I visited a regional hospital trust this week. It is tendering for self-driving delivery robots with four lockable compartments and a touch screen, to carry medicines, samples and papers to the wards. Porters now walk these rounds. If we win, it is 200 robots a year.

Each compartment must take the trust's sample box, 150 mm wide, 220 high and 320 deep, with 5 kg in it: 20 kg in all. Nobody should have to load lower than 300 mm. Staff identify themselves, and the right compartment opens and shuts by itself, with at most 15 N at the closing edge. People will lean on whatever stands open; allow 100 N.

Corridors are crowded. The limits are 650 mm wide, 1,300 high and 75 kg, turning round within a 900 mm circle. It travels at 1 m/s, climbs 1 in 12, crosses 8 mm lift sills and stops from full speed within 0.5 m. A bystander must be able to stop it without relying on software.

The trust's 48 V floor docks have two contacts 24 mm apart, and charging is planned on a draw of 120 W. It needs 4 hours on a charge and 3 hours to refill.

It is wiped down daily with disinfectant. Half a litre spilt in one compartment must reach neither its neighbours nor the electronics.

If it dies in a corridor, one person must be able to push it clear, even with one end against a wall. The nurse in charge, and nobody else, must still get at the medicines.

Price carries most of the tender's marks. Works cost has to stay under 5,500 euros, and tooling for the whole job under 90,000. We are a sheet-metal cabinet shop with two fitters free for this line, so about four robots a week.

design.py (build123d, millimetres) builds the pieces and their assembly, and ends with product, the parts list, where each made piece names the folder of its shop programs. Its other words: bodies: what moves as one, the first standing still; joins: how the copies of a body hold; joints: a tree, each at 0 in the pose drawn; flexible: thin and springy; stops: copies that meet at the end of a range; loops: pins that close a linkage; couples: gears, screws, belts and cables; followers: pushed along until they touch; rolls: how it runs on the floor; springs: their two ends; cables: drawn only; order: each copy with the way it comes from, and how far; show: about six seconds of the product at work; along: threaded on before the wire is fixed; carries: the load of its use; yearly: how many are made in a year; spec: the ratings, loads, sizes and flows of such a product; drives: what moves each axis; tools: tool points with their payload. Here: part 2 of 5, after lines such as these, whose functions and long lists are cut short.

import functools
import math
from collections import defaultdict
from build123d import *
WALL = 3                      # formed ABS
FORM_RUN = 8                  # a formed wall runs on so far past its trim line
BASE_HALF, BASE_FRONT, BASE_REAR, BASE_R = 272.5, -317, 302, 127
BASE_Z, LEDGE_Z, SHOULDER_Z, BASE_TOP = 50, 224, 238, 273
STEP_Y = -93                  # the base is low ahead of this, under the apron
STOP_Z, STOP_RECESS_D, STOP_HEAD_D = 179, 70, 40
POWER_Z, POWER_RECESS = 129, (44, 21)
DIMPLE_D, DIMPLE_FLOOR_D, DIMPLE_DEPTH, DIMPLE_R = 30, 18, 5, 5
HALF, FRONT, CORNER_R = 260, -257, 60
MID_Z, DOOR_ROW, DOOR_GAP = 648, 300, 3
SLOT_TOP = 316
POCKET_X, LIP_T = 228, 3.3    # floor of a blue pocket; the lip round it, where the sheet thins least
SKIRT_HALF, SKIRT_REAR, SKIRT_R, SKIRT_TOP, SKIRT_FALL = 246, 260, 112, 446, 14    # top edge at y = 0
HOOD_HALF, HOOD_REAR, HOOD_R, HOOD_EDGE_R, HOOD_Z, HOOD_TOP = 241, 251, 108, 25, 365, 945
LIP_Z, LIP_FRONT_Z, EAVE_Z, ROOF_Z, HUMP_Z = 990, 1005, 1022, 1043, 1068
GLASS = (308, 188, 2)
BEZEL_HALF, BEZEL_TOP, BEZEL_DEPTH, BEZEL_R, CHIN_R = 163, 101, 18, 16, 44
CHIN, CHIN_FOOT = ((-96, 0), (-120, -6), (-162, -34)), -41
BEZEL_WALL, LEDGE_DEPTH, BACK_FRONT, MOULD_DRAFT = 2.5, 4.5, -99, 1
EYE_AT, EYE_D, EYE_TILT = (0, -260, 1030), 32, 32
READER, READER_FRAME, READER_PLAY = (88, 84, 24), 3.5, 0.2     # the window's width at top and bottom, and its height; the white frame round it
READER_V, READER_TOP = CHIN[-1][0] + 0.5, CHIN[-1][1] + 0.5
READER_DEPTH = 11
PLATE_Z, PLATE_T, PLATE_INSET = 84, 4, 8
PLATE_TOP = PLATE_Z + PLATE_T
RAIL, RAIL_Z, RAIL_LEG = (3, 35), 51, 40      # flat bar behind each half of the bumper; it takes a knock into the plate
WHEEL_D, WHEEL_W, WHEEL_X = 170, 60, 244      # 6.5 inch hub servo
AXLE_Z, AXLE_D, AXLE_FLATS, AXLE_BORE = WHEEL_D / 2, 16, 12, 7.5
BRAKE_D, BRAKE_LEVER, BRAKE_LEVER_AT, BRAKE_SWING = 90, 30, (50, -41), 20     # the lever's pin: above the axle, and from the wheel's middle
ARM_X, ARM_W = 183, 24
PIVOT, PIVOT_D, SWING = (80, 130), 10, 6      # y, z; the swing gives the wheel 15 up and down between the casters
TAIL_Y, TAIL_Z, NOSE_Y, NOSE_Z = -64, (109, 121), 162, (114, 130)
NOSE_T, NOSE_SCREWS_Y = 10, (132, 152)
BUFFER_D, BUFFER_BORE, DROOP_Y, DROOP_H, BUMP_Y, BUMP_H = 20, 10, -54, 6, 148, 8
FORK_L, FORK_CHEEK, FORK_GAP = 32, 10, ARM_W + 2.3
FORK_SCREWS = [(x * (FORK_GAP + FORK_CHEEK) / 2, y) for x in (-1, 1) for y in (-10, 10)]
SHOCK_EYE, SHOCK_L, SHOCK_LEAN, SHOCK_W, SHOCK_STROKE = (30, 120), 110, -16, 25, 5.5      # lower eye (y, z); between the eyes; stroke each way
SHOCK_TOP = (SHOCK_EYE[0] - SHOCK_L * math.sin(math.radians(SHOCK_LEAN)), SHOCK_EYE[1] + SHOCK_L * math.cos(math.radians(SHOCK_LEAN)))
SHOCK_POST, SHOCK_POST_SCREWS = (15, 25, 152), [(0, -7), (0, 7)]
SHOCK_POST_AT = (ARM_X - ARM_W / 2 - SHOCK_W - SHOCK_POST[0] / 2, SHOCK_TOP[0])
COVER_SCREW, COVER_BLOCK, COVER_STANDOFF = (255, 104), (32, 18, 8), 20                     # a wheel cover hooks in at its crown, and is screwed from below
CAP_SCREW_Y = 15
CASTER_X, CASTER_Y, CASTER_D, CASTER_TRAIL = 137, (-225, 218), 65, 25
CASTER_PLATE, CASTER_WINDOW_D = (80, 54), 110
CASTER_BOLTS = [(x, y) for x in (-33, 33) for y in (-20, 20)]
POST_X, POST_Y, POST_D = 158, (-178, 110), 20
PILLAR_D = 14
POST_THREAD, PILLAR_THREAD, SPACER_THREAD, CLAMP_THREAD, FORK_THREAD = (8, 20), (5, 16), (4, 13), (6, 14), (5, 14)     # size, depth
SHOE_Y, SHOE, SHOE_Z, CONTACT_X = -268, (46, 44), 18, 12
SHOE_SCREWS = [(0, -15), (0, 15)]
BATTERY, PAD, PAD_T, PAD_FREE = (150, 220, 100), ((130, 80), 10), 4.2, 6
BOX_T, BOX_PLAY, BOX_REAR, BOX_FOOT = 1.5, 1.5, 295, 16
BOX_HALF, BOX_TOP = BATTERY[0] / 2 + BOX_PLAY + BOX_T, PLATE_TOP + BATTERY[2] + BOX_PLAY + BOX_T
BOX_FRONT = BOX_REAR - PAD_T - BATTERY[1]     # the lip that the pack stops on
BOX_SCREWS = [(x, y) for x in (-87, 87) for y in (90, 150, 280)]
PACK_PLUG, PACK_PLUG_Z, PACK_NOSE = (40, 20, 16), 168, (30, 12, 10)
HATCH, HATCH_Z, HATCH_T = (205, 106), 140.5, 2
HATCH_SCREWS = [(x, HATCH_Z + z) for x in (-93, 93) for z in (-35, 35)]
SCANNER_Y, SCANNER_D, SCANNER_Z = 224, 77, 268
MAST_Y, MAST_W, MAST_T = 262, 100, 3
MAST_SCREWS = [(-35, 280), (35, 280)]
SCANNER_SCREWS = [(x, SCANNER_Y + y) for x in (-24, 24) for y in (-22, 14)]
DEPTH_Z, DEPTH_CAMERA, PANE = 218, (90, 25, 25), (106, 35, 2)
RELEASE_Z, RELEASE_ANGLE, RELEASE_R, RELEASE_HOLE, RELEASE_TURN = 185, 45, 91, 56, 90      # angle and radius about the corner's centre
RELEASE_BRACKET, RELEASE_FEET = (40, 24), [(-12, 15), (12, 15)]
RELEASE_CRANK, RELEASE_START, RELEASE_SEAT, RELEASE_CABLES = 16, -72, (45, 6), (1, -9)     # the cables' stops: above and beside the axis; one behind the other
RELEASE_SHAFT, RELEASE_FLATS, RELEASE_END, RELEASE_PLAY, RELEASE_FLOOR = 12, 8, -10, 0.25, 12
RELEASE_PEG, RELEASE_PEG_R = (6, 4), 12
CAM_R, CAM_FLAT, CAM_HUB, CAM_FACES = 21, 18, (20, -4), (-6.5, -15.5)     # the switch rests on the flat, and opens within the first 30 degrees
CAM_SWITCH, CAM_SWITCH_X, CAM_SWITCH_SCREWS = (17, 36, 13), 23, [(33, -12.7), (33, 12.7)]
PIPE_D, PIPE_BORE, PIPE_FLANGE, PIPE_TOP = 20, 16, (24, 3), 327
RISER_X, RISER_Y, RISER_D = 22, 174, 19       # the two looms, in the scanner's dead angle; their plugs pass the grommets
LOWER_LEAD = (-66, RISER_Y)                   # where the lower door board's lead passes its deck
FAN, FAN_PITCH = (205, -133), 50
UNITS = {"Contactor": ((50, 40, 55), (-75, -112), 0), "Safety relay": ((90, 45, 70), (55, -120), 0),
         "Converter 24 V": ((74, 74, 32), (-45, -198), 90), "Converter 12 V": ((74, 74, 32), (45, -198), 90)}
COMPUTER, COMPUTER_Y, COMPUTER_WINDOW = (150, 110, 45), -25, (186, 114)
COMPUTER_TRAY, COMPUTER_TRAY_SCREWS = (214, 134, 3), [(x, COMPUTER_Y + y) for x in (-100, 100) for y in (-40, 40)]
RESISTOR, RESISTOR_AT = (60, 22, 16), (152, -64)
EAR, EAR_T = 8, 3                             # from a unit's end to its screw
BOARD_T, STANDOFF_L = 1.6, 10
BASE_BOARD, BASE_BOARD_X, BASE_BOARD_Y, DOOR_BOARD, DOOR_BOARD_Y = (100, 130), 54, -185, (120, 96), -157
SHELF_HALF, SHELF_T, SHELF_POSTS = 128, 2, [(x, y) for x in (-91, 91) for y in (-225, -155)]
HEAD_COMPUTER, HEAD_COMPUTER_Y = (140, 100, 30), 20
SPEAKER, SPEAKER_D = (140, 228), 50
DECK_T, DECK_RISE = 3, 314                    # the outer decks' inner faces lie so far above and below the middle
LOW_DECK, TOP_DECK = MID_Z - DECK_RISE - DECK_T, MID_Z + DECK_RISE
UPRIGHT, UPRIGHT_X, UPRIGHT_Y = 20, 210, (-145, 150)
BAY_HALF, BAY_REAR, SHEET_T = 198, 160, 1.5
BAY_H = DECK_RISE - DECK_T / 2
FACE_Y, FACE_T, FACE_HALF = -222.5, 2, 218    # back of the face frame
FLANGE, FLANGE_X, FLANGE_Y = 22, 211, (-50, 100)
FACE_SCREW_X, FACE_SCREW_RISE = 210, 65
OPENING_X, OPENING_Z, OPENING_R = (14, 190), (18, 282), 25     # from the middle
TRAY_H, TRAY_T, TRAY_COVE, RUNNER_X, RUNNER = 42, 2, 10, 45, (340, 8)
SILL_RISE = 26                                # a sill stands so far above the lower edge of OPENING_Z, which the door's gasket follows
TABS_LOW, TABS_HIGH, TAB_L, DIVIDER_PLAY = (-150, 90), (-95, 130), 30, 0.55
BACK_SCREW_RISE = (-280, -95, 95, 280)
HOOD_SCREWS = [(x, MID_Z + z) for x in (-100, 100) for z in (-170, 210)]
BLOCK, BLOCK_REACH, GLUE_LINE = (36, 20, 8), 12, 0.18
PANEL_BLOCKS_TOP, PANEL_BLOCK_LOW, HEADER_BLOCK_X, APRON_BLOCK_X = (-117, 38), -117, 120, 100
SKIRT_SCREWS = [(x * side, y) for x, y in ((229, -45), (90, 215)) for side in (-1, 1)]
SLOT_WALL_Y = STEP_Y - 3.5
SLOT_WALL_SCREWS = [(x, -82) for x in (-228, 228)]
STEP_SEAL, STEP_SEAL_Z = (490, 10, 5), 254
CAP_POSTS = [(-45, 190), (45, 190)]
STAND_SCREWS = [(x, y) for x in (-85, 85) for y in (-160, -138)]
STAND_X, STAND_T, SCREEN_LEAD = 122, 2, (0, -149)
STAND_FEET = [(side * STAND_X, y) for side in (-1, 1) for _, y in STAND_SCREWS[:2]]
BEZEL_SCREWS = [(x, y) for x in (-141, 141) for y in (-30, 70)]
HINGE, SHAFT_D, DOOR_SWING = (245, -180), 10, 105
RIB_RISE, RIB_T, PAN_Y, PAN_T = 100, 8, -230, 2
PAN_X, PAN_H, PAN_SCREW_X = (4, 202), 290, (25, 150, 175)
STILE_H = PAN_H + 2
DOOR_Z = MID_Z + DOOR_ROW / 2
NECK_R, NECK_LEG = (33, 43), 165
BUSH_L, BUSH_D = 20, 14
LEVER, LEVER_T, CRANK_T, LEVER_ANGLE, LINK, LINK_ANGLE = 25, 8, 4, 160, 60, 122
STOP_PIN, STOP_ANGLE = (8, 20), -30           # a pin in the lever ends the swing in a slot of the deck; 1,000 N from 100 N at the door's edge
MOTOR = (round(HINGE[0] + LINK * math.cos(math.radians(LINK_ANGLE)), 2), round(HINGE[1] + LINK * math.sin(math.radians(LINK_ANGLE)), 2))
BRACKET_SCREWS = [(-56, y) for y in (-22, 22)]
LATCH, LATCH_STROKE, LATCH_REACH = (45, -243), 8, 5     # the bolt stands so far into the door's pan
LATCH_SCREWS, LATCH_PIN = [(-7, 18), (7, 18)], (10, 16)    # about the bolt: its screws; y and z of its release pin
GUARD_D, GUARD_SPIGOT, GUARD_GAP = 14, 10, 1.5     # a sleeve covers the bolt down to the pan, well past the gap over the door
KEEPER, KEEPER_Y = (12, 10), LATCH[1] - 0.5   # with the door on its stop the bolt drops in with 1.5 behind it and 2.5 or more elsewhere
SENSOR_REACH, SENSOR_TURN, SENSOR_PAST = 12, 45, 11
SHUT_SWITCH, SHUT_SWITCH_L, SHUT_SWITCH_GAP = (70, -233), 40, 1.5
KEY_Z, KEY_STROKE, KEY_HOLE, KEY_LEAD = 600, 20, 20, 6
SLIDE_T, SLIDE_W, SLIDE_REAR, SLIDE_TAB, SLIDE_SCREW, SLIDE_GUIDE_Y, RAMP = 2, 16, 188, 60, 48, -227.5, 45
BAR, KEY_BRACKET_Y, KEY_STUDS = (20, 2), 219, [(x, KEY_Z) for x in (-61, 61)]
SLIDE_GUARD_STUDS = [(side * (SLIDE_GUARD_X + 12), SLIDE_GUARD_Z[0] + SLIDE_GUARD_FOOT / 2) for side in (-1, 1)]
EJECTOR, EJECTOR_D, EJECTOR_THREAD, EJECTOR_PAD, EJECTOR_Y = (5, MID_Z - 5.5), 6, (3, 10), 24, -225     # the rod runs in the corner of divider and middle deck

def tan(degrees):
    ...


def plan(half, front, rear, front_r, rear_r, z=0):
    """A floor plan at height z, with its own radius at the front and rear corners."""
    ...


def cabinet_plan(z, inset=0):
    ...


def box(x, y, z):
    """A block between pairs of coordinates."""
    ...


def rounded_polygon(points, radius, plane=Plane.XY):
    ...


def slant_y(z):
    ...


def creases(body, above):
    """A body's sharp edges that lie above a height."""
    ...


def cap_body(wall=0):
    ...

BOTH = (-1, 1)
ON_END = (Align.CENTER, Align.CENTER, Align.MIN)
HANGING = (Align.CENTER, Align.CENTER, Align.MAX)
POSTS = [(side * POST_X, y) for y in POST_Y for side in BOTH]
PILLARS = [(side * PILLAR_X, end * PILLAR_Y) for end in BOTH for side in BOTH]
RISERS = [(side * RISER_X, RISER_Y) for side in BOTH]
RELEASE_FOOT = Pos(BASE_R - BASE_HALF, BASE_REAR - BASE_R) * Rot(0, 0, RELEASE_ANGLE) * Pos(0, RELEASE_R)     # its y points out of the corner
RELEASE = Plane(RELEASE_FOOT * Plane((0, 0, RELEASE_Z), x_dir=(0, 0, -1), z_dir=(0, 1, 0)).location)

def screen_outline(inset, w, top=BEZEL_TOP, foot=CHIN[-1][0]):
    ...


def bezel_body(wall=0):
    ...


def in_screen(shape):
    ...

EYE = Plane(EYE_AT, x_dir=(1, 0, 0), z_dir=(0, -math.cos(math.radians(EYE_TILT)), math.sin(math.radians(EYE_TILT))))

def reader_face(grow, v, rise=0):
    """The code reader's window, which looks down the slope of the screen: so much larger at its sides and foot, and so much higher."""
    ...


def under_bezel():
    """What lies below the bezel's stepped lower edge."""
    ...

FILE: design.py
def screw_hangers():
    """The room of the four tabs that hang from the glass's ledge."""
    with BuildPart() as hangers:
        with BuildSketch(Plane.XY.offset(-BEZEL_DEPTH)):
            with Locations(*[(x + math.copysign(2.5, x), y) for x, y in BEZEL_SCREWS]):
                Rectangle(17, 14)
        extrude(amount=BEZEL_DEPTH - LEDGE_DEPTH, taper=-3)
    return hangers.part


def display_room():
    with BuildPart() as room:
        with BuildSketch(Plane.XY.offset(-GLASS[2] - 0.1)):
            RectangleRounded(GLASS[0] + 0.6, GLASS[1] + 0.6, 3.3)
        extrude(amount=5)
        with BuildSketch():
            RectangleRounded(GLASS[0] - 7.5, GLASS[1] - 7.5, 1)
        extrude(amount=BEZEL_WALL - BEZEL_DEPTH, taper=MOULD_DRAFT)
    return room.part


@functools.cache
def make_bezel():
    with BuildPart() as bezel:
        add(bezel_body())
        add([bezel_body(BEZEL_WALL), under_bezel()], mode=Mode.SUBTRACT)
        # ledge that the glass is taped to, with the four screw tabs
        with BuildSketch(Plane.XY.offset(-LEDGE_DEPTH)):
            RectangleRounded(GLASS[0] + 5, GLASS[1] + 5, 7)
        extrude(amount=LEDGE_DEPTH - 1.5)
        add(screw_hangers())
        add(display_room(), mode=Mode.SUBTRACT)
        with Locations(*[(x, y, -BEZEL_DEPTH) for x, y in BEZEL_SCREWS]):
            Cylinder(1.7, BEZEL_WALL, align=ON_END, mode=Mode.SUBTRACT)
        # camera seat, and the notch over the code reader
        with Locations(in_screen(EYE.location)):
            Cylinder(EYE_D / 2 + 0.1, 24, mode=Mode.SUBTRACT)
        extrude(reader_face(READER_PLAY, READER_V - 3, READER_PLAY), 9, dir=(0, 1, 0), mode=Mode.SUBTRACT)
    return bezel.part


@functools.cache
def make_reader_pod():
    """Frames the code reader, and holds it under the bezel's chin."""
    with BuildPart() as pod:
        extrude(reader_face(READER_FRAME, READER_V, -2), 24, dir=(0, 1, 0))
        add(box((-60, 60), (-170, -110), (CHIN_FOOT - 0.1, 0)) - bezel_body(BEZEL_WALL + 0.1), mode=Mode.SUBTRACT)
        add(in_screen(box((-60, 60), (FRONT - 0.3, 0), (900, 1100))), mode=Mode.SUBTRACT)
        extrude(reader_face(READER_PLAY, READER_V - 2, 2), READER_DEPTH + 2.4, dir=(0, 1, 0), mode=Mode.SUBTRACT)
        add(box((-36, 36), (READER_V - 2, READER_V + 30), (CHIN_FOOT - 2, 0)), mode=Mode.SUBTRACT)     # way for the reader's lead
    return pod.part


@functools.cache
def back_body(wall=0):
    with BuildPart() as body:
        loft([screen_outline(wall, -BEZEL_DEPTH + bool(wall), foot=-128), screen_outline(2 + wall, -28 + wall / 2, BEZEL_TOP - 1 - wall, -128),
              screen_outline(14 + wall, -76, -22 - 1.2 * wall, -128)], ruled=True)
        if wall == WALL:
            fillet(body.edges().filter_by_position(Axis.Z, -28, -28 + wall), wall)
        split(bisect_by=Plane((0, BACK_FRONT + wall, -BEZEL_DEPTH), z_dir=(0, 1, tan(3))))
        add(in_screen(Pos(Z=wall) * cap_body()), mode=Mode.SUBTRACT)
        if wall:
            corners = creases(body.part, -80).filter_by_position(Axis.Z, -80, -BEZEL_DEPTH).filter_by_position(Axis.Y, BACK_FRONT, BEZEL_TOP / 2)
            fillet(corners, wall / 2)
    return body.part


def back_holes():
    """Where the screws and leads pass the floor of the screen's back, upright in the robot."""
    return [(in_screen(Pos(x, y, ROOF_Z + WALL)), d) for (x, y), d in (*[(at, 4.6) for at in STAND_SCREWS], (SCREEN_LEAD, 16))]


@functools.cache
def screen_back_moulding():
    with BuildPart() as back:
        add(back_body())
        add(back_body(WALL), mode=Mode.SUBTRACT)
        with Locations(*[(x, y, -BEZEL_DEPTH) for x, y in BEZEL_SCREWS]):
            bosses = Cone(3.4, 2.8, 50, align=HANGING, mode=Mode.PRIVATE)
        add(bosses & back_body(1))
        with Locations(*[(x, y, -BEZEL_DEPTH) for x, y in BEZEL_SCREWS]):
            Cylinder(SMALL_PILOT / 2, 9, align=HANGING, mode=Mode.SUBTRACT)
        notch = ((-13, -BEZEL_DEPTH), (-11, -30), (11, -30), (13, -BEZEL_DEPTH))
        extrude(rounded_polygon(notch, 0, Plane.XZ.offset(2 - BACK_FRONT)), 8, dir=(0, 1, 0), mode=Mode.SUBTRACT)     # way for the camera's lead
    return back.part


@functools.cache
def make_screen_back():
    with BuildPart() as back:
        add(screen_back_moulding())
        for place, d in back_holes():
            with Locations(place):
                Cylinder(d / 2, 3 * WALL, mode=Mode.SUBTRACT)
    return back.part


# ---------------------------------------------------------------- helpers for the pieces inside
def bent_section(points, thickness, plane):
    """The section of a bent sheet from the corners of its middle line; the inside radius is one thickness."""
    line = [Vector(*p) for p in points]
    normals = [(b - a).normalized().rotate(Axis.Z, 90) for a, b in zip(line, line[1:])]
    mitres = [(a + b) / (1 + a.dot(b)) * thickness / 2 for a, b in zip([normals[0], *normals], [*normals, normals[-1]])]
    with BuildSketch(plane) as section:
        Polygon(*[p + m for p, m in zip(line, mitres)], *[p - m for p, m in zip(line, mitres)][::-1], align=None)
        for corner, mitre, before, after in zip(line[1:-1], mitres[1:-1], normals, normals[1:]):
            inward = math.copysign(1, before.cross(after).Z)
            fillet(section.vertices().sort_by_distance(corner + mitre * inward)[0], thickness)
            fillet(section.vertices().sort_by_distance(corner - mitre * inward)[0], 2 * thickness)
    return section.sketch


def hole_pattern(holes, plane=Plane.XY):
    """Circles from {diameter: places}."""
    with BuildSketch(plane) as pattern:
        for d, places in holes.items():
            with Locations(*places):
                Circle(d / 2)
    return pattern.sketch


def turned(profile):
    """A solid of revolution about z from (radius, z) corners."""
    with BuildPart() as part:
        with BuildSketch(Plane.XZ):
            Polygon(*profile, align=None)
        revolve(axis=Axis.Z)
    return part.part


def shifted(places, x, y):
    return [(x + u, y + v) for u, v in places]


def both_sides(places):
    return [(side * x, y) for x, y in places for side in BOTH]


def polar(radius, angle, about=(0, 0)):
    return about[0] + radius * math.cos(math.radians(angle)), about[1] + radius * math.sin(math.radians(angle))


def ear_screws(size, at, turn=0):
    return [polar(side * (size[0] / 2 + EAR), turn, at) for side in BOTH]


def board_screws(size, at=(0, 0)):
    return [(at[0] + x * (size[0] / 2 - 5), at[1] + y * (size[1] / 2 - 5)) for x in BOTH for y in BOTH]


CLINCH_HOLE = {4: 5.4, 5: 6.4}
STANDOFF_D = {3: 4.2, 4: 7.1}
SCREW_HOLE, PILOT = 3.8, 2.8                  # for tapping screws 3.5
SMALL_PILOT = 2.3                             # for tapping screws 2.9
TAP_DRILL = {3: 2.5, 4: 3.3, 5: 4.2, 6: 5, 8: 6.8}


def tapped_end(size, depth):
    """Corners of a blind tapped hole from z = 0 upward: thread, run-out and the drill's point."""
    core = TAP_DRILL[size] / 2
    return [(0, depth + 4 + 0.6 * core), (core, depth + 4), (core, depth), (size / 2, depth), (size / 2, 0)]


def spacer(d, length, size, depth):
    """A round post, tapped at both ends."""
    hole = tapped_end(size, depth)
    half = [*hole, (d / 2 - 0.5, 0), (d / 2, 0.5)]
    return turned([*half, *[(r, length - z) for r, z in half[::-1]]])


# ---------------------------------------------------------------- chassis
FRONT_CASTERS, REAR_CASTERS = [both_sides([(CASTER_X, y)]) for y in CASTER_Y]
CASTER_NUTS = [p for at in FRONT_CASTERS for p in shifted(CASTER_BOLTS, *at)]
CONTACTS = [(side * CONTACT_X, SHOE_Y) for side in BOTH]
FAN_SCREWS = [(FAN[0] + x * FAN_PITCH / 2, FAN[1] + y * FAN_PITCH / 2) for x in BOTH for y in BOTH]
RESISTORS = both_sides([RESISTOR_AT])
RELEASE_BRACKET_SCREWS = [tuple((RELEASE_FOOT * Pos(*at)).position)[:2] for at in RELEASE_FEET]
COVER_SCREWS = both_sides([(COVER_SCREW[0], end * COVER_SCREW[1]) for end in BOTH])
PLATE_TAPS = [*BOX_SCREWS, *FAN_SCREWS, *COMPUTER_TRAY_SCREWS, *RELEASE_BRACKET_SCREWS, *[p for unit in UNITS.values() for p in ear_screws(*unit)],
              *[p for at in RESISTORS for p in ear_screws(RESISTOR, at, 90)]]
PLATE_HALF, PLATE_R = BASE_HALF - PLATE_INSET, BASE_R - PLATE_INSET
PLATE_ENDS = (BASE_FRONT + PLATE_INSET, BASE_REAR - PLATE_INSET)


@functools.cache
def make_chassis_plate():
    # room for the leads, the axle's clamp, the brake and the wheel: where each begins, and half its length
    steps = ((ARM_X - ARM_W / 2 - 28, 16), (ARM_X - ARM_W / 2 - 4, 38), (ARM_X + ARM_W / 2 - 3, BRAKE_D / 2 + 7), (WHEEL_X - WHEEL_W / 2 - 3, WHEEL_D / 2 + 8))
    half = [(x, y) for (start, y), (end, _) in zip(steps, [*steps[1:], (300, 0)]) for x in (start, end)]
    well = [*[(x, -y) for x, y in half], *half[::-1]]
    with BuildPart() as plate:
        with BuildSketch():
            add(plan(PLATE_HALF, *PLATE_ENDS, PLATE_R, PLATE_R))
            for side in BOTH:
                add(rounded_polygon([(side * x, y) for x, y in well[::side]], 4), mode=Mode.SUBTRACT)
            with Locations(*CONTACTS):
                Circle(CONTACT_X - PLATE_T / 2, mode=Mode.SUBTRACT)
            with Locations((0, COMPUTER_Y)):
                RectangleRounded(*COMPUTER_WINDOW, 4, mode=Mode.SUBTRACT)
            with Locations(FAN):
                with GridLocations(1, 10, 1, 5):
                    SlotOverall(40, 6, mode=Mode.SUBTRACT)                    # the fan's finger guard
            add(hole_pattern({CLINCH_HOLE[5]: CASTER_NUTS, CASTER_WINDOW_D: REAR_CASTERS, 9: POSTS, STANDOFF_D[4]: COVER_SCREWS,
                              5.5: PILLARS + both_sides(shifted(FORK_SCREWS, ARM_X, PIVOT[0]) + shifted(SHOCK_POST_SCREWS, *SHOCK_POST_AT)),
                              4.5: shifted(SHOE_SCREWS, 0, SHOE_Y) + SHELF_POSTS, 4: PLATE_TAPS}), mode=Mode.SUBTRACT)
        extrude(amount=PLATE_T)
    return plate.part


COMPUTER_SCREWS = ear_screws(COMPUTER, (0, COMPUTER_Y))


@functools.cache
def make_computer_tray():
    with BuildPart() as tray:
        with BuildSketch():
            with Locations((0, COMPUTER_Y)):
                RectangleRounded(*COMPUTER_TRAY[:2], 8)
            add(hole_pattern({4.5: COMPUTER_TRAY_SCREWS, CLINCH_HOLE[4]: COMPUTER_SCREWS}), mode=Mode.SUBTRACT)
        extrude(amount=COMPUTER_TRAY[2])
    return tray.part


@functools.cache
def make_bumper_rail():
    """Bent round an end of the plate, whose edge lies at y = 0."""
    thick, high = RAIL
    with BuildPart() as rail:
        with BuildSketch():
            add(plan(PLATE_HALF + thick, -400, thick, PLATE_R, PLATE_R + thick))
            add(plan(PLATE_HALF, -400, 0, PLATE_R, PLATE_R), mode=Mode.SUBTRACT)
            split(bisect_by=Plane.XZ.offset(PLATE_R + RAIL_LEG), keep=Keep.BOTTOM)
        extrude(amount=high)
    return rail.part


@functools.cache
def make_battery_hatch():
    with BuildPart() as hatch:
        with BuildSketch():
            with Locations((0, HATCH_Z)):
                RectangleRounded(*HATCH, 4)
            add(hole_pattern({4.5: HATCH_SCREWS}), mode=Mode.SUBTRACT)
        extrude(amount=HATCH_T)
    return hatch.part


CLAMP_Z, CLAMP_HALF, CLAMP_H = AXLE_Z + 0.25, 24, 14


def arm_outline():
    (y, z), knee, flat = PIVOT, CLAMP_HALF + 11, NOSE_SCREWS_Y[0] - 10
    with BuildSketch(Plane.YZ) as outline:
        Polygon((TAIL_Y, TAIL_Z[0]), (-knee, TAIL_Z[0]), (-CLAMP_HALF, CLAMP_Z), (CLAMP_HALF, CLAMP_Z), (knee, NOSE_Z[0]), (NOSE_Y, NOSE_Z[0]),
                (NOSE_Y, NOSE_Z[1]), (flat, NOSE_Z[1]), (y, z + 15), (0, NOSE_Z[1] - 4), (TAIL_Y, TAIL_Z[1]), align=None)
        for corner, radius in (((-knee, TAIL_Z[0]), 8), ((knee, NOSE_Z[0]), 8), ((flat, NOSE_Z[1]), 10), ((y, z + 15), 30), ((0, NOSE_Z[1] - 4), 30)):
            fillet(outline.vertices().sort_by_distance(corner)[0], radius)
    return outline.sketch


@functools.cache
def make_swing_arm():
    with BuildPart() as arm:
        extrude(arm_outline(), ARM_W / 2, both=True)
        extrude(hole_pattern({PIVOT_D + 2: [PIVOT], 6: [SHOCK_EYE]}, Plane.YZ), ARM_W / 2, both=True, mode=Mode.SUBTRACT)     # bush seat; M6
        with Locations((0, 0, AXLE_Z)):
            Box(ARM_W, AXLE_D + 0.2, AXLE_FLATS, mode=Mode.SUBTRACT)
        with Locations(*[(0, y, NOSE_Z[1]) for y in NOSE_SCREWS_Y]):
            Hole(3.3)
        with Locations(*[(0, side * CAP_SCREW_Y, CLAMP_Z) for side in BOTH]):
            add(turned([*tapped_end(*CLAMP_THREAD), (0, 0)]), mode=Mode.SUBTRACT)
    return arm.part


NOSE_SCREWS, NOSE_TAPS = [(ARM_X, y) for y in NOSE_SCREWS_Y], shifted(CASTER_BOLTS, CASTER_X, CASTER_Y[1])
CASTER_BLOCK_H = NOSE_Z[0] - NOSE_T - PLATE_Z


@functools.cache
def make_nose_plate():
    """Reaches from the right arm's nose, between post and pillar, to its caster; turned over, it is the left one."""
    outer, start, inner, pillar = ARM_X + ARM_W / 2, NOSE_SCREWS_Y[0] - 10, CASTER_X - CASTER_PLATE[0] / 2, CASTER_X + CASTER_PLATE[0] / 2
    end, neck = CASTER_Y[1] + CASTER_PLATE[1] / 2 + 1, ARM_X - ARM_W / 2 - 2
    corners = ((outer, start), (outer, NOSE_Y + 1), (pillar, NOSE_Y + 1), (pillar, end), (inner, end), (inner, start + neck - inner), (neck, start))
    with BuildPart() as plate:
        extrude(rounded_polygon(corners, 5), NOSE_T / 2, both=True)
        extrude(hole_pattern({6: NOSE_SCREWS, 5: NOSE_TAPS}), NOSE_T, both=True, mode=Mode.SUBTRACT)     # M6, M5
    return plate.part


@functools.cache
def make_caster_block():
    with BuildPart() as block:
        Box(*CASTER_PLATE, CASTER_BLOCK_H, align=ON_END)
        with Locations(*CASTER_BOLTS):
            Hole(2.75)
    return block.part


@functools.cache
def make_axle_cap():
    with BuildPart() as cap:
        Box(ARM_W, 2 * CLAMP_HALF, CLAMP_H, align=HANGING)
        with Locations((0, 0, CLAMP_Z - AXLE_Z)):
            Box(ARM_W, AXLE_D + 0.2, AXLE_FLATS, mode=Mode.SUBTRACT)
        with Locations(*[(0, side * CAP_SCREW_Y) for side in BOTH]):
            Hole(3.3)
    return cap.part


FORK_W, FORK_H, FORK_FLOOR, FORK_PIN_Z = FORK_GAP + 2 * FORK_CHEEK, PIVOT[1] - PLATE_TOP + 12, 6, PIVOT[1] - PLATE_TOP


@functools.cache
def make_pivot_fork():
    with BuildPart() as fork:
        Box(FORK_W, FORK_L, FORK_H, align=ON_END)
        with Locations((0, 0, FORK_FLOOR)):
            Box(FORK_GAP, FORK_L, FORK_H, align=ON_END, mode=Mode.SUBTRACT)
        extrude(hole_pattern({PIVOT_D: [(0, FORK_PIN_Z)]}, Plane.YZ), FORK_W, both=True, mode=Mode.SUBTRACT)
        with Locations(*FORK_SCREWS):
            add(turned([*tapped_end(*FORK_THREAD), (0, 0)]), mode=Mode.SUBTRACT)
    return fork.part


SHOCK_POST_EYE = SHOCK_TOP[1] - PLATE_TOP


@functools.cache
def make_shock_post():
    with BuildPart() as post:
        Box(*SHOCK_POST, align=ON_END)
        extrude(hole_pattern({6: [(0, SHOCK_POST_EYE)]}, Plane.YZ), SHOCK_POST[0], both=True, mode=Mode.SUBTRACT)     # M6
        with Locations(*SHOCK_POST_SCREWS):
            add(turned([*tapped_end(*FORK_THREAD), (0, 0)]), mode=Mode.SUBTRACT)
    return post.part


E_CLIP = {7: (14, 0.9), 9: (18.5, 1.1)}       # DIN 6799: groove, outside and thickness
CLIP_GROOVE, CLIP_T = 7, E_CLIP[7][1]
PIN_GRIP, PIN_HEAD, PIN_END = FORK_W + 0.3, (14, 3), 3.5


@functools.cache
def make_pivot_pin():
    r, groove, tip = PIVOT_D / 2 - 0.02, -PIN_GRIP - CLIP_T - 0.05, -PIN_GRIP - CLIP_T - 0.05 - PIN_END
    head, high = PIN_HEAD[0] / 2, PIN_HEAD[1]
    return turned([(0, high), (0, tip), (r - 0.8, tip), (r, tip + 0.8), (r, groove), (CLIP_GROOVE / 2, groove), (CLIP_GROOVE / 2, -PIN_GRIP),
                   (r, -PIN_GRIP), (r, 0), (head, 0), (head, high - 0.5), (head - 0.5, high)])


def tube(outer, inner, length):
    with BuildPart() as part:
        Cylinder(outer / 2, length, align=ON_END)
        Hole(inner / 2)
    return part.part


@functools.cache
def make_bump_stop():
    return tube(BUFFER_D, BUFFER_BORE, BUMP_H)


@functools.cache
def make_droop_stop():
    return tube(BUFFER_D, BUFFER_BORE, DROOP_H)


POST_L = LOW_DECK - PLATE_TOP
FRONT_PILLAR_L, REAR_PILLAR_L = LEDGE_Z - WALL - PLATE_TOP, BASE_TOP - DIMPLE_DEPTH - WALL - PLATE_TOP - 0.2


@functools.cache
def make_post():
    return spacer(POST_D, POST_L, *POST_THREAD)


@functools.cache
def make_front_pillar():
    return spacer(PILLAR_D, FRONT_PILLAR_L, *PILLAR_THREAD)


@functools.cache
def make_rear_pillar():
    return spacer(PILLAR_D, REAR_PILLAR_L, *PILLAR_THREAD)


SHOE_H, SHOE_R, SHOE_EDGE_R, SHOE_PILOT = PLATE_Z - SHOE_Z, 18, 4, 21
CONTACT_HEAD, CONTACT_D, CONTACT_THREAD = (12, 3), 8, 19


def shoe_outline():
    with BuildSketch(Plane.YZ) as outline:
        Rectangle(SHOE[1], SHOE_H, align=(Align.CENTER, Align.MIN))
        fillet(outline.vertices().group_by(Axis.Y)[0], SHOE_R)
    return outline.sketch


@functools.cache
def make_dock_shoe():
    """The black foot between the front casters. Its round sole rides onto the dock, and carries the charging contacts."""
    with BuildPart() as shoe:
        extrude(shoe_outline(), SHOE[0] / 2, both=True)
        fillet([edge for cheek in shoe.faces().filter_by(Plane.YZ) for edge in cheek.edges().sort_by(Axis.Z)[:-1]], SHOE_EDGE_R)
        with Locations(*[Location((x, y - SHOE_Y), (180, 0, 0)) for x, y in CONTACTS]):
            CounterBoreHole(CONTACT_D / 2 + 0.25, CONTACT_HEAD[0] / 2 + 0.25, CONTACT_HEAD[1] - 0.5)
        with Locations(*[(x, y, SHOE_H) for x, y in SHOE_SCREWS]):
            Hole(PILOT / 2, SHOE_PILOT)
    return shoe.part


CONTACT_L = SHOE_H - CONTACT_HEAD[1] + 0.5 + CONTACT_THREAD - 2


@functools.cache
def make_dock_contact():
    (head, high), r = CONTACT_HEAD, CONTACT_D / 2
    return turned([(0, -high), (head / 2 - 0.5, -high), (head / 2, 0.5 - high), (head / 2, 0), (r, 0), (r, CONTACT_L - 0.8), (r - 0.8, CONTACT_L), (0, CONTACT_L)])


@functools.cache
def make_battery_pad():
    with BuildPart() as pad:
        with BuildSketch():
            RectangleRounded(*PAD[0], PAD[1])
        extrude(amount=PAD_FREE)                                              # squeezed to PAD_T
    return pad.part


PACK_STUDS = ear_screws(PACK_PLUG, (0, PACK_PLUG_Z))


@functools.cache
def make_battery_box():
    """The battery's tunnel, with the lip for its socket at one end and the flanges for its hatch at the other."""
    x, top, foot = BOX_HALF - BOX_T / 2, BOX_TOP - BOX_T / 2, PLATE_TOP + BOX_T / 2
    lip, flange, toe = BOX_FRONT - BOX_T / 2, BOX_REAR - BOX_T / 2, BOX_HALF + BOX_FOOT
    start, end = BOX_FRONT + 8, BOX_REAR - 6
    with BuildPart() as hood:
        extrude(bent_section(((-toe, foot), (-x, foot), (-x, top), (x, top), (x, foot), (toe, foot)), BOX_T, Plane.XZ.offset(-start)), end - start, dir=(0, 1, 0))
        extrude(bent_section(((lip, PACK_PLUG_Z - 18), (lip, top), (start, top)), BOX_T, Plane.YZ), x - 8, both=True)
        for side in BOTH:
            section = ((side * x, end), (side * x, flange), (side * HATCH[0] / 2, flange))
            extrude(bent_section(section, BOX_T, Plane.XY.offset(PLATE_TOP + 7)), BOX_TOP - PLATE_TOP - 14, dir=(0, 0, 1))
        extrude(hole_pattern({4.5: BOX_SCREWS, 4: MAST_SCREWS}), BOX_TOP, mode=Mode.SUBTRACT)
        extrude(hole_pattern({CLINCH_HOLE[4]: HATCH_SCREWS}, Plane.XZ.offset(-flange)), BOX_T, both=True, mode=Mode.SUBTRACT)
        with BuildSketch(Plane.XZ.offset(-lip)):
            with Locations(*PACK_STUDS):
                Circle(2)
            with Locations((0, PACK_PLUG_Z)):
                RectangleRounded(PACK_NOSE[0] + 1, PACK_NOSE[1] + 1, 1)
        extrude(amount=BOX_T, both=True, mode=Mode.SUBTRACT)
    return hood.part


BASE_BOARDS = [(side * BASE_BOARD_X, BASE_BOARD_Y) for side in BOTH]
BASE_BOARD_SCREWS = [p for at in BASE_BOARDS for p in board_screws(BASE_BOARD, at)]


@functools.cache
def make_board_shelf():
    with BuildPart() as shelf:
        with BuildSketch():
            with Locations((0, BASE_BOARD_Y)):
                RectangleRounded(2 * SHELF_HALF, BASE_BOARD[1] + 4, 4)
            add(hole_pattern({4.5: SHELF_POSTS, STANDOFF_D[3]: BASE_BOARD_SCREWS}), mode=Mode.SUBTRACT)
        extrude(amount=SHELF_T)
    return shelf.part


CAMERA_SCREWS = [(side * 22.5, DEPTH_Z) for side in BOTH]
RELEASE_TAPS = [(side * 10, -side * 10) for side in BOTH]     # in the case's own plane


@functools.cache
def make_scanner_mast():
    y, foot, top = MAST_Y + MAST_T / 2, BOX_TOP + MAST_T / 2, SCANNER_Z - MAST_T / 2
    with BuildPart() as mast:
        extrude(bent_section(((MAST_Y + 29, foot), (y, foot), (y, top), (SCANNER_Y - 36, top)), MAST_T, Plane.YZ), MAST_W / 2, both=True)
        extrude(hole_pattern({4.5: MAST_SCREWS, 3.4: SCANNER_SCREWS, 12: [(0, SCANNER_Y)]}), SCANNER_Z, mode=Mode.SUBTRACT)
        extrude(hole_pattern({3.4: CAMERA_SCREWS, 12: [(0, DEPTH_Z)]}, Plane.XZ), 300, dir=(0, 1, 0), mode=Mode.SUBTRACT)
    return mast.part


CRANK_PIN_AT, WIRE_Z = polar(RELEASE_CRANK, RELEASE_START), CAM_FACES[1] - 2
CABLE_STOPS, CABLE_STOP_Z = [(RELEASE_SEAT[1], WIRE_Z + z) for z in RELEASE_CABLES], RELEASE_Z + RELEASE_SEAT[0] + MAST_T     # on the bracket's top


@functools.cache
def make_release_bracket():
    """The release's case is screwed to its face at y = 0, and the switch to its back; its top takes the cables' stops."""
    (width, toe), web, foot, top = RELEASE_BRACKET, -MAST_T / 2, PLATE_TOP + MAST_T / 2, CABLE_STOP_Z - MAST_T / 2
    with BuildPart() as bracket:
        extrude(bent_section(((toe, foot), (web, foot), (web, top), (CABLE_STOPS[1][1] - 8, top)), MAST_T, Plane.YZ), width / 2, both=True)
        extrude(hole_pattern({4.5: RELEASE_FEET, 6: CABLE_STOPS}), CABLE_STOP_Z, mode=Mode.SUBTRACT)     # M6
        holes = {3.4: RELEASE_TAPS, RELEASE_SHAFT + 1: [(0, 0)], 3: CAM_SWITCH_SCREWS}                   # M3
        extrude(hole_pattern(holes, Plane(RELEASE_FOOT.inverse() * RELEASE.location)), -MAST_T, mode=Mode.SUBTRACT)
    return bracket.part

@functools.cache
def make_release_case():
    """The knob's bearing and finger cup. The ends of the groove in its floor are the knob's stops."""
    cup, bore, floor, (peg, high) = RELEASE_HOLE / 2 + 1, RELEASE_SHAFT / 2 + RELEASE_PLAY, RELEASE_FLOOR, RELEASE_PEG
    short = math.degrees(RELEASE_PLAY / RELEASE_PEG_R)
    with BuildPart() as case:
        add(turned([(bore, 0), (20, 0), (20, floor - 2), (cup + 2, floor - 2), (cup + 2, 25), (cup, 25), (cup, floor), (bore + 0.5, floor), (bore, floor - 0.5)]))
        with BuildSketch(Plane.XY.offset(floor)):
            SlotArc(Edge.make_circle(RELEASE_PEG_R, Plane.XY, short, RELEASE_TURN - short), peg + 2 * RELEASE_PLAY)
        extrude(amount=-high - 0.5, mode=Mode.SUBTRACT)
        extrude(hole_pattern({SMALL_PILOT: RELEASE_TAPS}), 9, mode=Mode.SUBTRACT)
    return case.part


def release_key(play, z):
    """The two flats by which the knob turns the cam."""
    with BuildSketch(Plane.XY.offset(z)) as key:
        Circle(RELEASE_SHAFT / 2 + play)
        Rectangle(RELEASE_FLATS + 2 * play, 2 * RELEASE_SHAFT, mode=Mode.INTERSECT)
    return key.sketch


@functools.cache
def make_release_knob():
    r, floor, shoulder, (peg, high) = RELEASE_SHAFT / 2, RELEASE_FLOOR, CAM_HUB[1] + 0.3, RELEASE_PEG
    with BuildPart() as knob:
        add(turned([(0, shoulder), (r, shoulder), (r, floor), (17, floor), (17, floor + 3), (0, floor + 3)]))
        extrude(release_key(0, RELEASE_END), shoulder - RELEASE_END)
        chamfer(knob.edges().group_by(Axis.Z)[0], 0.5)
        with Locations((RELEASE_PEG_R, 0, floor)):
            Cylinder(peg / 2, high, align=HANGING)
        chamfer(knob.edges(Select.LAST).sort_by(Axis.Z)[0], 0.8)
        with BuildSketch(Plane.XY.offset(floor + 3)):
            SlotOverall(30, 6, rotation=90)
        extrude(amount=13)
        fillet(knob.edges().group_by(Axis.Z)[-1], 1.5)
        with Locations((0, 0, RELEASE_END)):
            Cylinder(SMALL_PILOT / 2, 9, align=ON_END, mode=Mode.SUBTRACT)
    return knob.part


@functools.cache
def make_release_cam():
    """Carries the crank pin in an insert; its rim works the switch."""
    (hub, start), (front, back) = CAM_HUB, CAM_FACES
    with BuildPart() as cam:
        add(turned([(1.7, start), (1.7, back + 3), (3.5, back + 3), (3.5, back), (CAM_R, back), (CAM_R, front), (hub / 2, front), (hub / 2, start)]))
        split(bisect_by=Plane.YZ.offset(CAM_FLAT), keep=Keep.BOTTOM)
        extrude(release_key(0.1, RELEASE_END), start - RELEASE_END, mode=Mode.SUBTRACT)
        extrude(hole_pattern({INSERT_D: [CRANK_PIN_AT]}), back, mode=Mode.SUBTRACT)
    return cam.part


@functools.cache
def make_camera_pane():
    with BuildPart() as pane:
        with BuildSketch():
            SlotOverall(*PANE[:2])
        extrude(amount=PANE[2])
    return pane.part


PIPE_Z = BASE_TOP - WALL - 0.1
PIPE_L = PIPE_TOP - PIPE_Z


@functools.cache
def make_loom_pipe():
    """Bonded under the base's top; it ends above the skirt's floor, so that no liquid follows a loom in."""
    r, bore, (flange, thick) = PIPE_D / 2, PIPE_BORE / 2, PIPE_FLANGE
    return turned([(bore, -thick), (flange / 2, -thick), (flange / 2, 0), (r, 0), (r, PIPE_L - 1), (r - 1, PIPE_L), (bore, PIPE_L)])


STOP_SEAT, STOP_GRIP = 12, 12                 # depth of the floor that the stop button is screwed to; room for a finger beside its head
STOP_BORE = ((STOP_RECESS_D / 2 - 1.5, 0), (STOP_HEAD_D / 2 + STOP_GRIP, -2), (STOP_HEAD_D / 2 + STOP_GRIP, -STOP_SEAT),
             (11.15, -STOP_SEAT), (11.15, -STOP_SEAT - WALL))                 # 22.3 panel hole, IEC 60947-5-1
STOP_FLANGE = STOP_RECESS_D + 4


@functools.cache
def make_stop_bezel():
    r, flange = STOP_RECESS_D / 2, STOP_FLANGE / 2
    return turned([(r, 0), *STOP_BORE, (r, -STOP_SEAT - WALL), (r, -WALL - 3.2), (flange, -WALL - 3.2), (flange, -WALL - 0.2), (r, -WALL - 0.2)][::-1])


POWER_SEAT = 3


@functools.cache
def make_power_bezel():
    length, width = POWER_RECESS
    with BuildPart() as bezel:
        with BuildSketch():
            SlotOverall(length, width)
        extrude(amount=-WALL - 0.2)
        with BuildSketch(Plane.XY.offset(-WALL - 0.2)):
            SlotOverall(length + 4, width + 4)
        extrude(amount=-2.3)
        with BuildSketch():
            SlotOverall(length - 2.6, width - 2.6)
        extrude(amount=-POWER_SEAT, mode=Mode.SUBTRACT)
        Hole(8.2)
    return bezel.part


def bare_board(size):
    with BuildPart() as board:
        with BuildSketch():
            RectangleRounded(*size, 3)
            add(hole_pattern({3.2: board_screws(size)}), mode=Mode.SUBTRACT)
        extrude(amount=BOARD_T)
    return board.part


@functools.cache
def make_power_board():
    return bare_board(BASE_BOARD)


@functools.cache
def make_control_board():
    return bare_board(BASE_BOARD)


@functools.cache
def make_door_board():
    return bare_board(DOOR_BOARD)


# ---------------------------------------------------------------- cabinet frame
UPRIGHTS = both_sides([(UPRIGHT_X, y) for y in UPRIGHT_Y])
WALL_SCREWS = both_sides([(FLANGE_X, y) for y in FLANGE_Y])
HINGES = both_sides([HINGE])
SENSOR = polar(LEVER, LEVER_ANGLE + DOOR_SWING + SENSOR_PAST, MOTOR)
SENSOR_SCREW = polar(-SENSOR_REACH, SENSOR_TURN, SENSOR)
DRIVE_TAPS, GUIDE_TAP = both_sides([SENSOR_SCREW, *shifted(LATCH_SCREWS, *LATCH)]), (0, SLIDE_GUIDE_Y)
SWITCH_TAPS = both_sides([SHUT_SWITCH])       # M8 x 1
BLOCK_X, BLOCK_Y = HALF - WALL - BLOCK_REACH, FRONT + WALL + BLOCK_REACH
SPEAKERS = both_sides([SPEAKER])
SPEAKER_TAPS = [(x + side * (SPEAKER_D / 2 + 5), y) for x, y in SPEAKERS for side in BOTH]
DECK_INSET, DECK_WAIST, DECK_BREAK = WALL + 2, SKIRT_HALF - 8, 0.4


def deck_cuts(holes, tabs):
    """A deck's holes, and the slots for the dividers' tabs."""
    with BuildSketch() as cuts:
        add(hole_pattern(holes))
        with Locations(*[(0, y) for y in tabs]):
            Rectangle(WALL + 0.4, TAB_L + 0.4)
    return cuts.sketch


def drive_deck_cuts(tabs):
    """What the lower and the top deck have in common: uprights, door drives and stops, door board, key release and looms."""
    shut, play = LEVER_ANGLE + STOP_ANGLE, 0.5
    with BuildSketch() as cuts:
        SlotArc(Edge.make_circle(LEVER, Plane((*HINGE, 0)), shut - 3, shut + DOOR_SWING - math.degrees(play / LEVER) + 0.1), STOP_PIN[0] + 2 * play)
        mirror(about=Plane.YZ)
        with Locations((0, SLIDE_REAR - (KEY_STROKE + 2 * SLIDE_T) / 2)):
            RectangleRounded(SLIDE_W + 2, KEY_STROKE + 2 * SLIDE_T + 2, 1)
        add(deck_cuts({5.5: UPRIGHTS, BUSH_D: HINGES, 3: DRIVE_TAPS, 4: [GUIDE_TAP], 8: SWITCH_TAPS, GUARD_SPIGOT + 0.2: both_sides([LATCH]), RISER_D: RISERS,
                       CLINCH_HOLE[4]: both_sides(shifted(BRACKET_SCREWS, *MOTOR)), STANDOFF_D[3]: board_screws(DOOR_BOARD, (0, DOOR_BOARD_Y))}, tabs))
    return cuts.sketch


LOW_DECK_NUTS = SLOT_WALL_SCREWS + both_sides([(BLOCK_X, PANEL_BLOCK_LOW)])
TOP_DECK_NUTS = both_sides([*[(BLOCK_X, y) for y in PANEL_BLOCKS_TOP], (HEADER_BLOCK_X, BLOCK_Y)])
HEAD_COMPUTER_SCREWS = ear_screws(HEAD_COMPUTER, (0, HEAD_COMPUTER_Y))
APRON_SCREWS = both_sides([(APRON_BLOCK_X, BLOCK_Y)])


@functools.cache
def make_lower_deck():
    with BuildPart() as deck:
        with BuildSketch():
            add(plan(HALF - DECK_INSET, FRONT + DECK_INSET, STEP_Y - 4, CORNER_R - DECK_INSET, 2))
            add(plan(DECK_WAIST, STEP_Y - 30, SKIRT_REAR - 14, 2, SKIRT_R - 4))
            add(drive_deck_cuts(TABS_LOW), mode=Mode.SUBTRACT)
            add(hole_pattern({9: POSTS, STANDOFF_D[4]: SKIRT_SCREWS, CLINCH_HOLE[4]: WALL_SCREWS + LOW_DECK_NUTS, 4.5: APRON_SCREWS,
                              RISER_D: [LOWER_LEAD]}), mode=Mode.SUBTRACT)
        extrude(amount=DECK_T)
    return deck.part


@functools.cache
def make_middle_deck():
    waist, inner, gap = POCKET_X - 5, UPRIGHT_X - UPRIGHT / 2 - 0.3, UPRIGHT / 2 + 0.3
    front, rear = UPRIGHT_Y
    side = ((FACE_HALF, FACE_Y), (HALF - DECK_INSET, HINGE[1] - 14), (HALF - DECK_INSET, front - gap), (inner, front - gap), (inner, front + gap),
            (waist, front + gap), (waist, rear - gap), (inner, rear - gap), (inner, BAY_REAR))
    with BuildPart() as deck:
        with BuildSketch():
            Polygon(*side, *[(-x, y) for x, y in side[::-1]], align=None)
            add(deck_cuts({4.5: WALL_SCREWS, BUSH_D: HINGES}, TABS_LOW + TABS_HIGH), mode=Mode.SUBTRACT)
        extrude(amount=DECK_T)
    return deck.part


def speaker_slots():
    with BuildSketch() as slots:
        with Locations(*SPEAKERS):
            with GridLocations(1, 8, 1, 4):
                SlotOverall(32, 4)
    return slots.sketch


@functools.cache
def top_deck_blank():
    with BuildPart() as deck:
        with BuildSketch():
            add(cabinet_plan(0, DECK_INSET))
            with Locations(*both_sides([(HALF, slant_y(TOP_DECK) - 2)])):
                RectangleRounded(30, 26, 4, mode=Mode.SUBTRACT)               # room for the side panels' bevel
            add(drive_deck_cuts(TABS_HIGH), mode=Mode.SUBTRACT)
            add(hole_pattern({4.5: WALL_SCREWS + CAP_POSTS + STAND_FEET, CLINCH_HOLE[4]: TOP_DECK_NUTS, 3: SPEAKER_TAPS,
                              STANDOFF_D[4]: HEAD_COMPUTER_SCREWS}), mode=Mode.SUBTRACT)
            add(speaker_slots(), mode=Mode.SUBTRACT)
        extrude(amount=DECK_T)
    return deck.part


@functools.cache
def make_top_deck():
    """The lower edges of its outline and speaker slots are broken, as a hand meets them under the cap's overhang."""
    with BuildPart() as deck:
        add(top_deck_blank())
        under = deck.faces().sort_by(Axis.Z)[0]
        slots = [under.inner_wires().sort_by_distance(slot.center())[0] for slot in speaker_slots().faces()]
        chamfer([edge for wire in (under.outer_wire(), *slots) for edge in wire.edges()], DECK_BREAK)
    return deck.part


T_SLOT = ((10, 3.1), (8.2, 3.1), (8.2, 5.5), (6.9, 5.5), (4, 2.6))            # half of a slot 6 of the 20 x 20 profile
UPRIGHT_L, UPRIGHT_THREAD = 2 * DECK_RISE, 16


def upright_section():
    quarter = [*[(x, -y) for x, y in T_SLOT], *T_SLOT[::-1], (UPRIGHT / 2, UPRIGHT / 2)]
    return [tuple(Vector(*p).rotate(Axis.Z, 90 * k))[:2] for k in range(4) for p in quarter]


@functools.cache
def make_upright():
    with BuildPart() as upright:
        with BuildSketch():
            Polygon(*upright_section(), align=None)
            Circle(TAP_DRILL[5] / 2, mode=Mode.SUBTRACT)
        extrude(amount=UPRIGHT_L)
        with Locations((0, 0, 0), (0, 0, UPRIGHT_L - UPRIGHT_THREAD)):
            Cylinder(2.5, UPRIGHT_THREAD, align=ON_END, mode=Mode.SUBTRACT)
    return upright.part


@functools.cache
def make_side_wall():
    """Right wall of a tier, about its own middle height; turned over, it is the left one."""
    web, tip, high, bend = BAY_HALF + SHEET_T / 2, BAY_HALF + FLANGE, (BAY_H - SHEET_T) / 2, 2 * SHEET_T
    front, start, end = FACE_Y + SHEET_T / 2, UPRIGHT_Y[0] + 17, UPRIGHT_Y[1] - 17
    with BuildPart() as wall:
        extrude(bent_section(((web, BAY_REAR), (web, front), (tip, front)), SHEET_T, Plane.XY), BAY_H / 2 - 0.2, both=True)
        with Locations(*[(web, (start + end) / 2, side * BAY_H / 2) for side in BOTH]):
            Box(2 * SHEET_T, end - start + 2 * SHEET_T, 2 * bend, mode=Mode.SUBTRACT)     # room for the flanges and their bend reliefs
        extrude(bent_section(((tip, -high), (web, -high), (web, high), (tip, high)), SHEET_T, Plane.XZ.offset(-start)), end - start, dir=(0, 1, 0))
        extrude(hole_pattern({CLINCH_HOLE[4]: [(FLANGE_X, y) for y in FLANGE_Y]}), BAY_H, both=True, mode=Mode.SUBTRACT)
        extrude(hole_pattern({CLINCH_HOLE[4]: [(FACE_SCREW_X, side * FACE_SCREW_RISE) for side in BOTH]}, Plane.XZ.offset(-front)), SHEET_T, both=True, mode=Mode.SUBTRACT)
    return wall.part


@functools.cache
def make_divider():
    with BuildPart() as divider:
        with BuildSketch():
            with Locations(((FACE_Y + BAY_REAR) / 2, (BAY_H - DIVIDER_PLAY) / 2)):
                Rectangle(BAY_REAR - FACE_Y - 0.6, BAY_H - DIVIDER_PLAY)
            with Locations(*[(y, 0) for y in TABS_LOW], *[(y, BAY_H - DIVIDER_PLAY) for y in TABS_HIGH]):
                Rectangle(TAB_L, 2 * DECK_T - 0.4)
        extrude(amount=WALL)
    return divider.part


TIERS = [MID_Z + row * (BAY_H + DECK_T) / 2 for row in BOTH]
BACK_SCREWS = both_sides([(UPRIGHT_X, MID_Z + rise) for rise in BACK_SCREW_RISE])
FACE_SCREWS = both_sides([(FACE_SCREW_X, z + side * FACE_SCREW_RISE) for z in TIERS for side in BOTH])


@functools.cache
def make_back_wall():
    with BuildPart() as wall:
        with BuildSketch():
            with Locations((0, MID_Z)):
                RectangleRounded(2 * UPRIGHT_X + UPRIGHT, UPRIGHT_L - 0.6, 2)
            add(hole_pattern({4.5: BACK_SCREWS + HOOD_SCREWS, 4: KEY_STUDS + SLIDE_GUARD_STUDS, EJECTOR_D + 0.5: [EJECTOR]}), mode=Mode.SUBTRACT)
        extrude(amount=SHEET_T)
    return wall.part


OPENING = (OPENING_X[1] - OPENING_X[0], OPENING_Z[1] - OPENING_Z[0])


@functools.cache
def make_face_frame():
    with BuildPart() as frame:
        with BuildSketch():
            with Locations((0, MID_Z)):
                RectangleRounded(2 * FACE_HALF, UPRIGHT_L - 0.6, 2)
            with Locations((0, MID_Z + SILL_RISE / 2)):
                with GridLocations(sum(OPENING_X), sum(OPENING_Z), 2, 2):
                    RectangleRounded(OPENING[0], OPENING[1] - SILL_RISE, OPENING_R, mode=Mode.SUBTRACT)
            add(hole_pattern({4.5: FACE_SCREWS, EJECTOR_D + 0.5: [EJECTOR]}), mode=Mode.SUBTRACT)
        extrude(amount=FACE_T)
    return frame.part


TRAY, TRAY_DRAFT = (BAY_HALF - WALL / 2 - 1, BAY_REAR - FACE_Y - 1), 10
TRAY_AT = ((BAY_HALF + WALL / 2) / 2, (BAY_REAR + FACE_Y) / 2)
RUNNER_H = DECK_RISE - OPENING_Z[1] + SILL_RISE - TRAY_H - 0.5


def tray_body(wall=0):
    inset = TRAY_H * tan(TRAY_DRAFT) + wall * tan(45 - TRAY_DRAFT / 2)
    with BuildPart() as body:
        with BuildSketch(Plane.XY.offset(wall)):
            RectangleRounded(TRAY[0] - 2 * inset, TRAY[1] - 2 * inset, TRAY_COVE + 10 - inset)
        extrude(amount=TRAY_H + FORM_RUN, taper=-TRAY_DRAFT)
        fillet(body.edges().group_by(Axis.Z)[0], TRAY_COVE - wall)
    return body.part


@functools.cache
def make_tray():
    """The seamless floor of a compartment. Its rim lies level with the sill; it keeps half a litre even in a quick stop down the ramp, and tilts out through the door for washing."""
    with BuildPart() as tray:
        add(tray_body())
        add(tray_body(TRAY_T), mode=Mode.SUBTRACT)
        split(bisect_by=Plane.XY.offset(TRAY_H), keep=Keep.BOTTOM)
    return tray.part


@functools.cache
def make_tray_runner():
    """Lifts a lower tray to its sill, clear of the screw heads in the deck."""
    with BuildPart() as runner:
        with BuildSketch():
            Rectangle(RUNNER[0], RUNNER_H, align=(Align.CENTER, Align.MAX))
            chamfer(vertices().group_by(Axis.Y)[0], 6)
        extrude(amount=RUNNER[1] / 2, both=True)
    return runner.part


BONDING_STUD = (23, 1.2, 10)                  # its plate, across and thick; its thread
HOOD_SPACER_L, SPACER_D = HOOD_REAR - WALL - 0.1 - BONDING_STUD[1] - BAY_REAR - SHEET_T, 12
CAP_POST_L, CAP_POST_D, CAP_POST_HOLE = HUMP_Z - WALL - TOP_DECK - DECK_T - 0.1, 16, 22


@functools.cache
def make_hood_spacer():
    return spacer(SPACER_D, HOOD_SPACER_L, *SPACER_THREAD)


@functools.cache
def make_cap_post():
    return turned([(0, CAP_POST_HOLE + 0.3 * PILOT), (PILOT / 2, CAP_POST_HOLE), (PILOT / 2, 0), (CAP_POST_D / 2, 0), (CAP_POST_D / 2, CAP_POST_L), (0, CAP_POST_L)])


INSERT_D = 5


@functools.cache
def make_fixing_block():
    """Bonded inside a cover by its +y face. Its hole passes an M4 screw, or takes an insert."""
    length, depth, high = BLOCK
    with BuildPart() as block:
        with BuildSketch():
            with Locations((0, BLOCK_REACH - GLUE_LINE - depth / 2)):
                Rectangle(length, depth)
            fillet(vertices().group_by(Axis.Y)[0], 6)
            Circle(INSERT_D / 2, mode=Mode.SUBTRACT)
        extrude(amount=high)
    return block.part


@functools.cache
def make_slot_wall():
    y, top = SLOT_WALL_Y + SHEET_T / 2, LOW_DECK - SHEET_T / 2
    with BuildPart() as wall:
        add(box((DECK_INSET - HALF, HALF - DECK_INSET), (y - SHEET_T / 2, y + SHEET_T / 2), (SHOULDER_Z, LOW_DECK - 2 * SHEET_T)))
        extrude(bent_section(((y, SHOULDER_Z), (y, top), (y + 23, top)), SHEET_T, Plane.YZ), DECK_WAIST, both=True)
        add(box((LOWER_LEAD[0] - 10, SLIDE_W / 2 + 4), (y - SHEET_T, y + 30), (SLOT_TOP + WALL + 0.5, LOW_DECK)), mode=Mode.SUBTRACT)     # for a lead and the release slide
        extrude(hole_pattern({4.5: SLOT_WALL_SCREWS}), LOW_DECK, mode=Mode.SUBTRACT)
    return wall.part


@functools.cache
def make_step_seal():
    """Between the slot wall and the step of the base; it turns liquid aside, past the opening over the boards."""
    with BuildPart() as seal:
        with BuildSketch():
            RectangleRounded(*STEP_SEAL[:2], 2)
        extrude(amount=STEP_SEAL[2])                                          # squeezed to 3.6
    return seal.part


@functools.cache
def make_screen_stand():
    x, foot, top = STAND_X - 14, TOP_DECK + DECK_T + STAND_T / 2, ROOF_Z - WALL - STAND_T / 2
    section = ((-x - 24, foot), (-x, foot), (-x, top), (x, top), (x, foot), (x + 24, foot))
    with BuildPart() as stand:
        extrude(bent_section(section, STAND_T, Plane.XZ.offset(-SCREEN_LEAD[1])), 19, both=True)
        extrude(hole_pattern({CLINCH_HOLE[4]: STAND_FEET + STAND_SCREWS, 22: [SCREEN_LEAD]}), ROOF_Z, mode=Mode.SUBTRACT)
    return stand.part


# ---------------------------------------------------------------- doors and their drives
ARM_FOOT_X, ARM_FOOT_T, HUB_D, CROSS_PIN = 139, 8, 20, (4, 20)
HINGE_ARM_T = 16                              # along the hinge; at 8 the screw holes would yield under 100 N on the open door
HUB_BORE, LEAD_IN = SHAFT_D + 0.05, 0.5
ARM_HOLE = 5                                  # the door shifts 0.75 each way on its arms, to set its gaps
PAN_EDGE = DOOR_Z + PAN_H / 2
PAD_NOTCH = DOOR_ROW / 2 - EJECTOR_PAD / 2 - 2     # from a door's middle; beyond it pan and stile are cut back for the ejector's pad


@functools.cache
def make_door_pan():
    web, high = PAN_Y + PAN_T / 2, (PAN_H - PAN_T) / 2
    with BuildPart() as pan:
        section = ((FRONT + WALL + 1.5, -high), (web, -high), (web, high), (FRONT + WALL + 1.5, high))
        extrude(bent_section(section, PAN_T, Plane.YZ.offset(PAN_X[0])), PAN_X[1] - PAN_X[0], dir=(1, 0, 0))
        with Locations(*[(PAN_X[0], web, end * PAN_H / 2) for end in BOTH]):
            Box(2 * RIB_T + 2, 60, PAN_H - 2 * PAD_NOTCH, mode=Mode.SUBTRACT)     # the flanges stop short of the stile
        with BuildSketch():
            with Locations((LATCH[0], KEEPER_Y)):
                RectangleRounded(*KEEPER, 1)
        extrude(amount=PAN_H, both=True, mode=Mode.SUBTRACT)
        extrude(hole_pattern({SCREW_HOLE: [(x, side * RIB_RISE) for x in PAN_SCREW_X for side in BOTH]}, Plane.XZ.offset(-web)), PAN_T, both=True, mode=Mode.SUBTRACT)
    return pan.part


RIB_FRONT = FRONT + WALL + 0.1


@functools.cache
def make_door_stile():
    """Backs the skin's free edge right into its corners, and closes the gap between skin and pan."""
    with BuildPart() as stile:
        with BuildSketch(Plane.YZ.offset(PAN_X[0])):
            with Locations(((RIB_FRONT + PAN_Y) / 2, 0)):
                Rectangle(PAN_Y - RIB_FRONT, STILE_H)
            with Locations(*[(PAN_Y, end * STILE_H / 2) for end in BOTH]):
                Rectangle(2 * (PAN_Y - EJECTOR_Y + SLIDE_T + KEY_LEAD), STILE_H - 2 * PAD_NOTCH, mode=Mode.SUBTRACT)
        extrude(amount=RIB_T)
    return stile.part


@functools.cache
def make_door_rib():
    start, end, skin = PAN_X[0] + RIB_T + 0.3, HALF - CORNER_R, RIB_FRONT
    with BuildPart() as rib:
        with BuildSketch():
            Polygon((start, skin), (end, skin), (end, PAN_Y - ARM_FOOT_T), (ARM_FOOT_X - 1, PAN_Y - ARM_FOOT_T), (ARM_FOOT_X - 1, PAN_Y), (start, PAN_Y), align=None)
        extrude(amount=RIB_T / 2, both=True)
        extrude(hole_pattern({PILOT: [(x, 0) for x in PAN_SCREW_X]}, Plane.XZ), 300, mode=Mode.SUBTRACT)
    return rib.part


def hinge_arm_outline():
    """A gooseneck: it reaches round the side panel's edge, so the door swings out clear of the opening."""
    inner, outer = NECK_R
    with BuildSketch() as outline:
        with Locations(HINGE):
            Circle(HUB_D / 2)
            with Locations(polar((inner + outer) / 4, NECK_LEG)):
                SlotCenterToCenter((inner + outer) / 2, outer - inner, rotation=NECK_LEG)
        neck = Edge.make_circle((inner + outer) / 2, Plane((*HINGE, 0)), NECK_LEG, 248)
        SlotArc(neck, outer - inner)
        x, y = tuple(neck @ 1)[:2]
        Polygon((ARM_FOOT_X, PAN_Y - ARM_FOOT_T), (x + 2, PAN_Y - ARM_FOOT_T), (x + 5, PAN_Y - 4), (x + 5, y), (x - 5, y), (x - 5, PAN_Y + 3), (x - 8, PAN_Y), (ARM_FOOT_X, PAN_Y), align=None)
    return outline.sketch
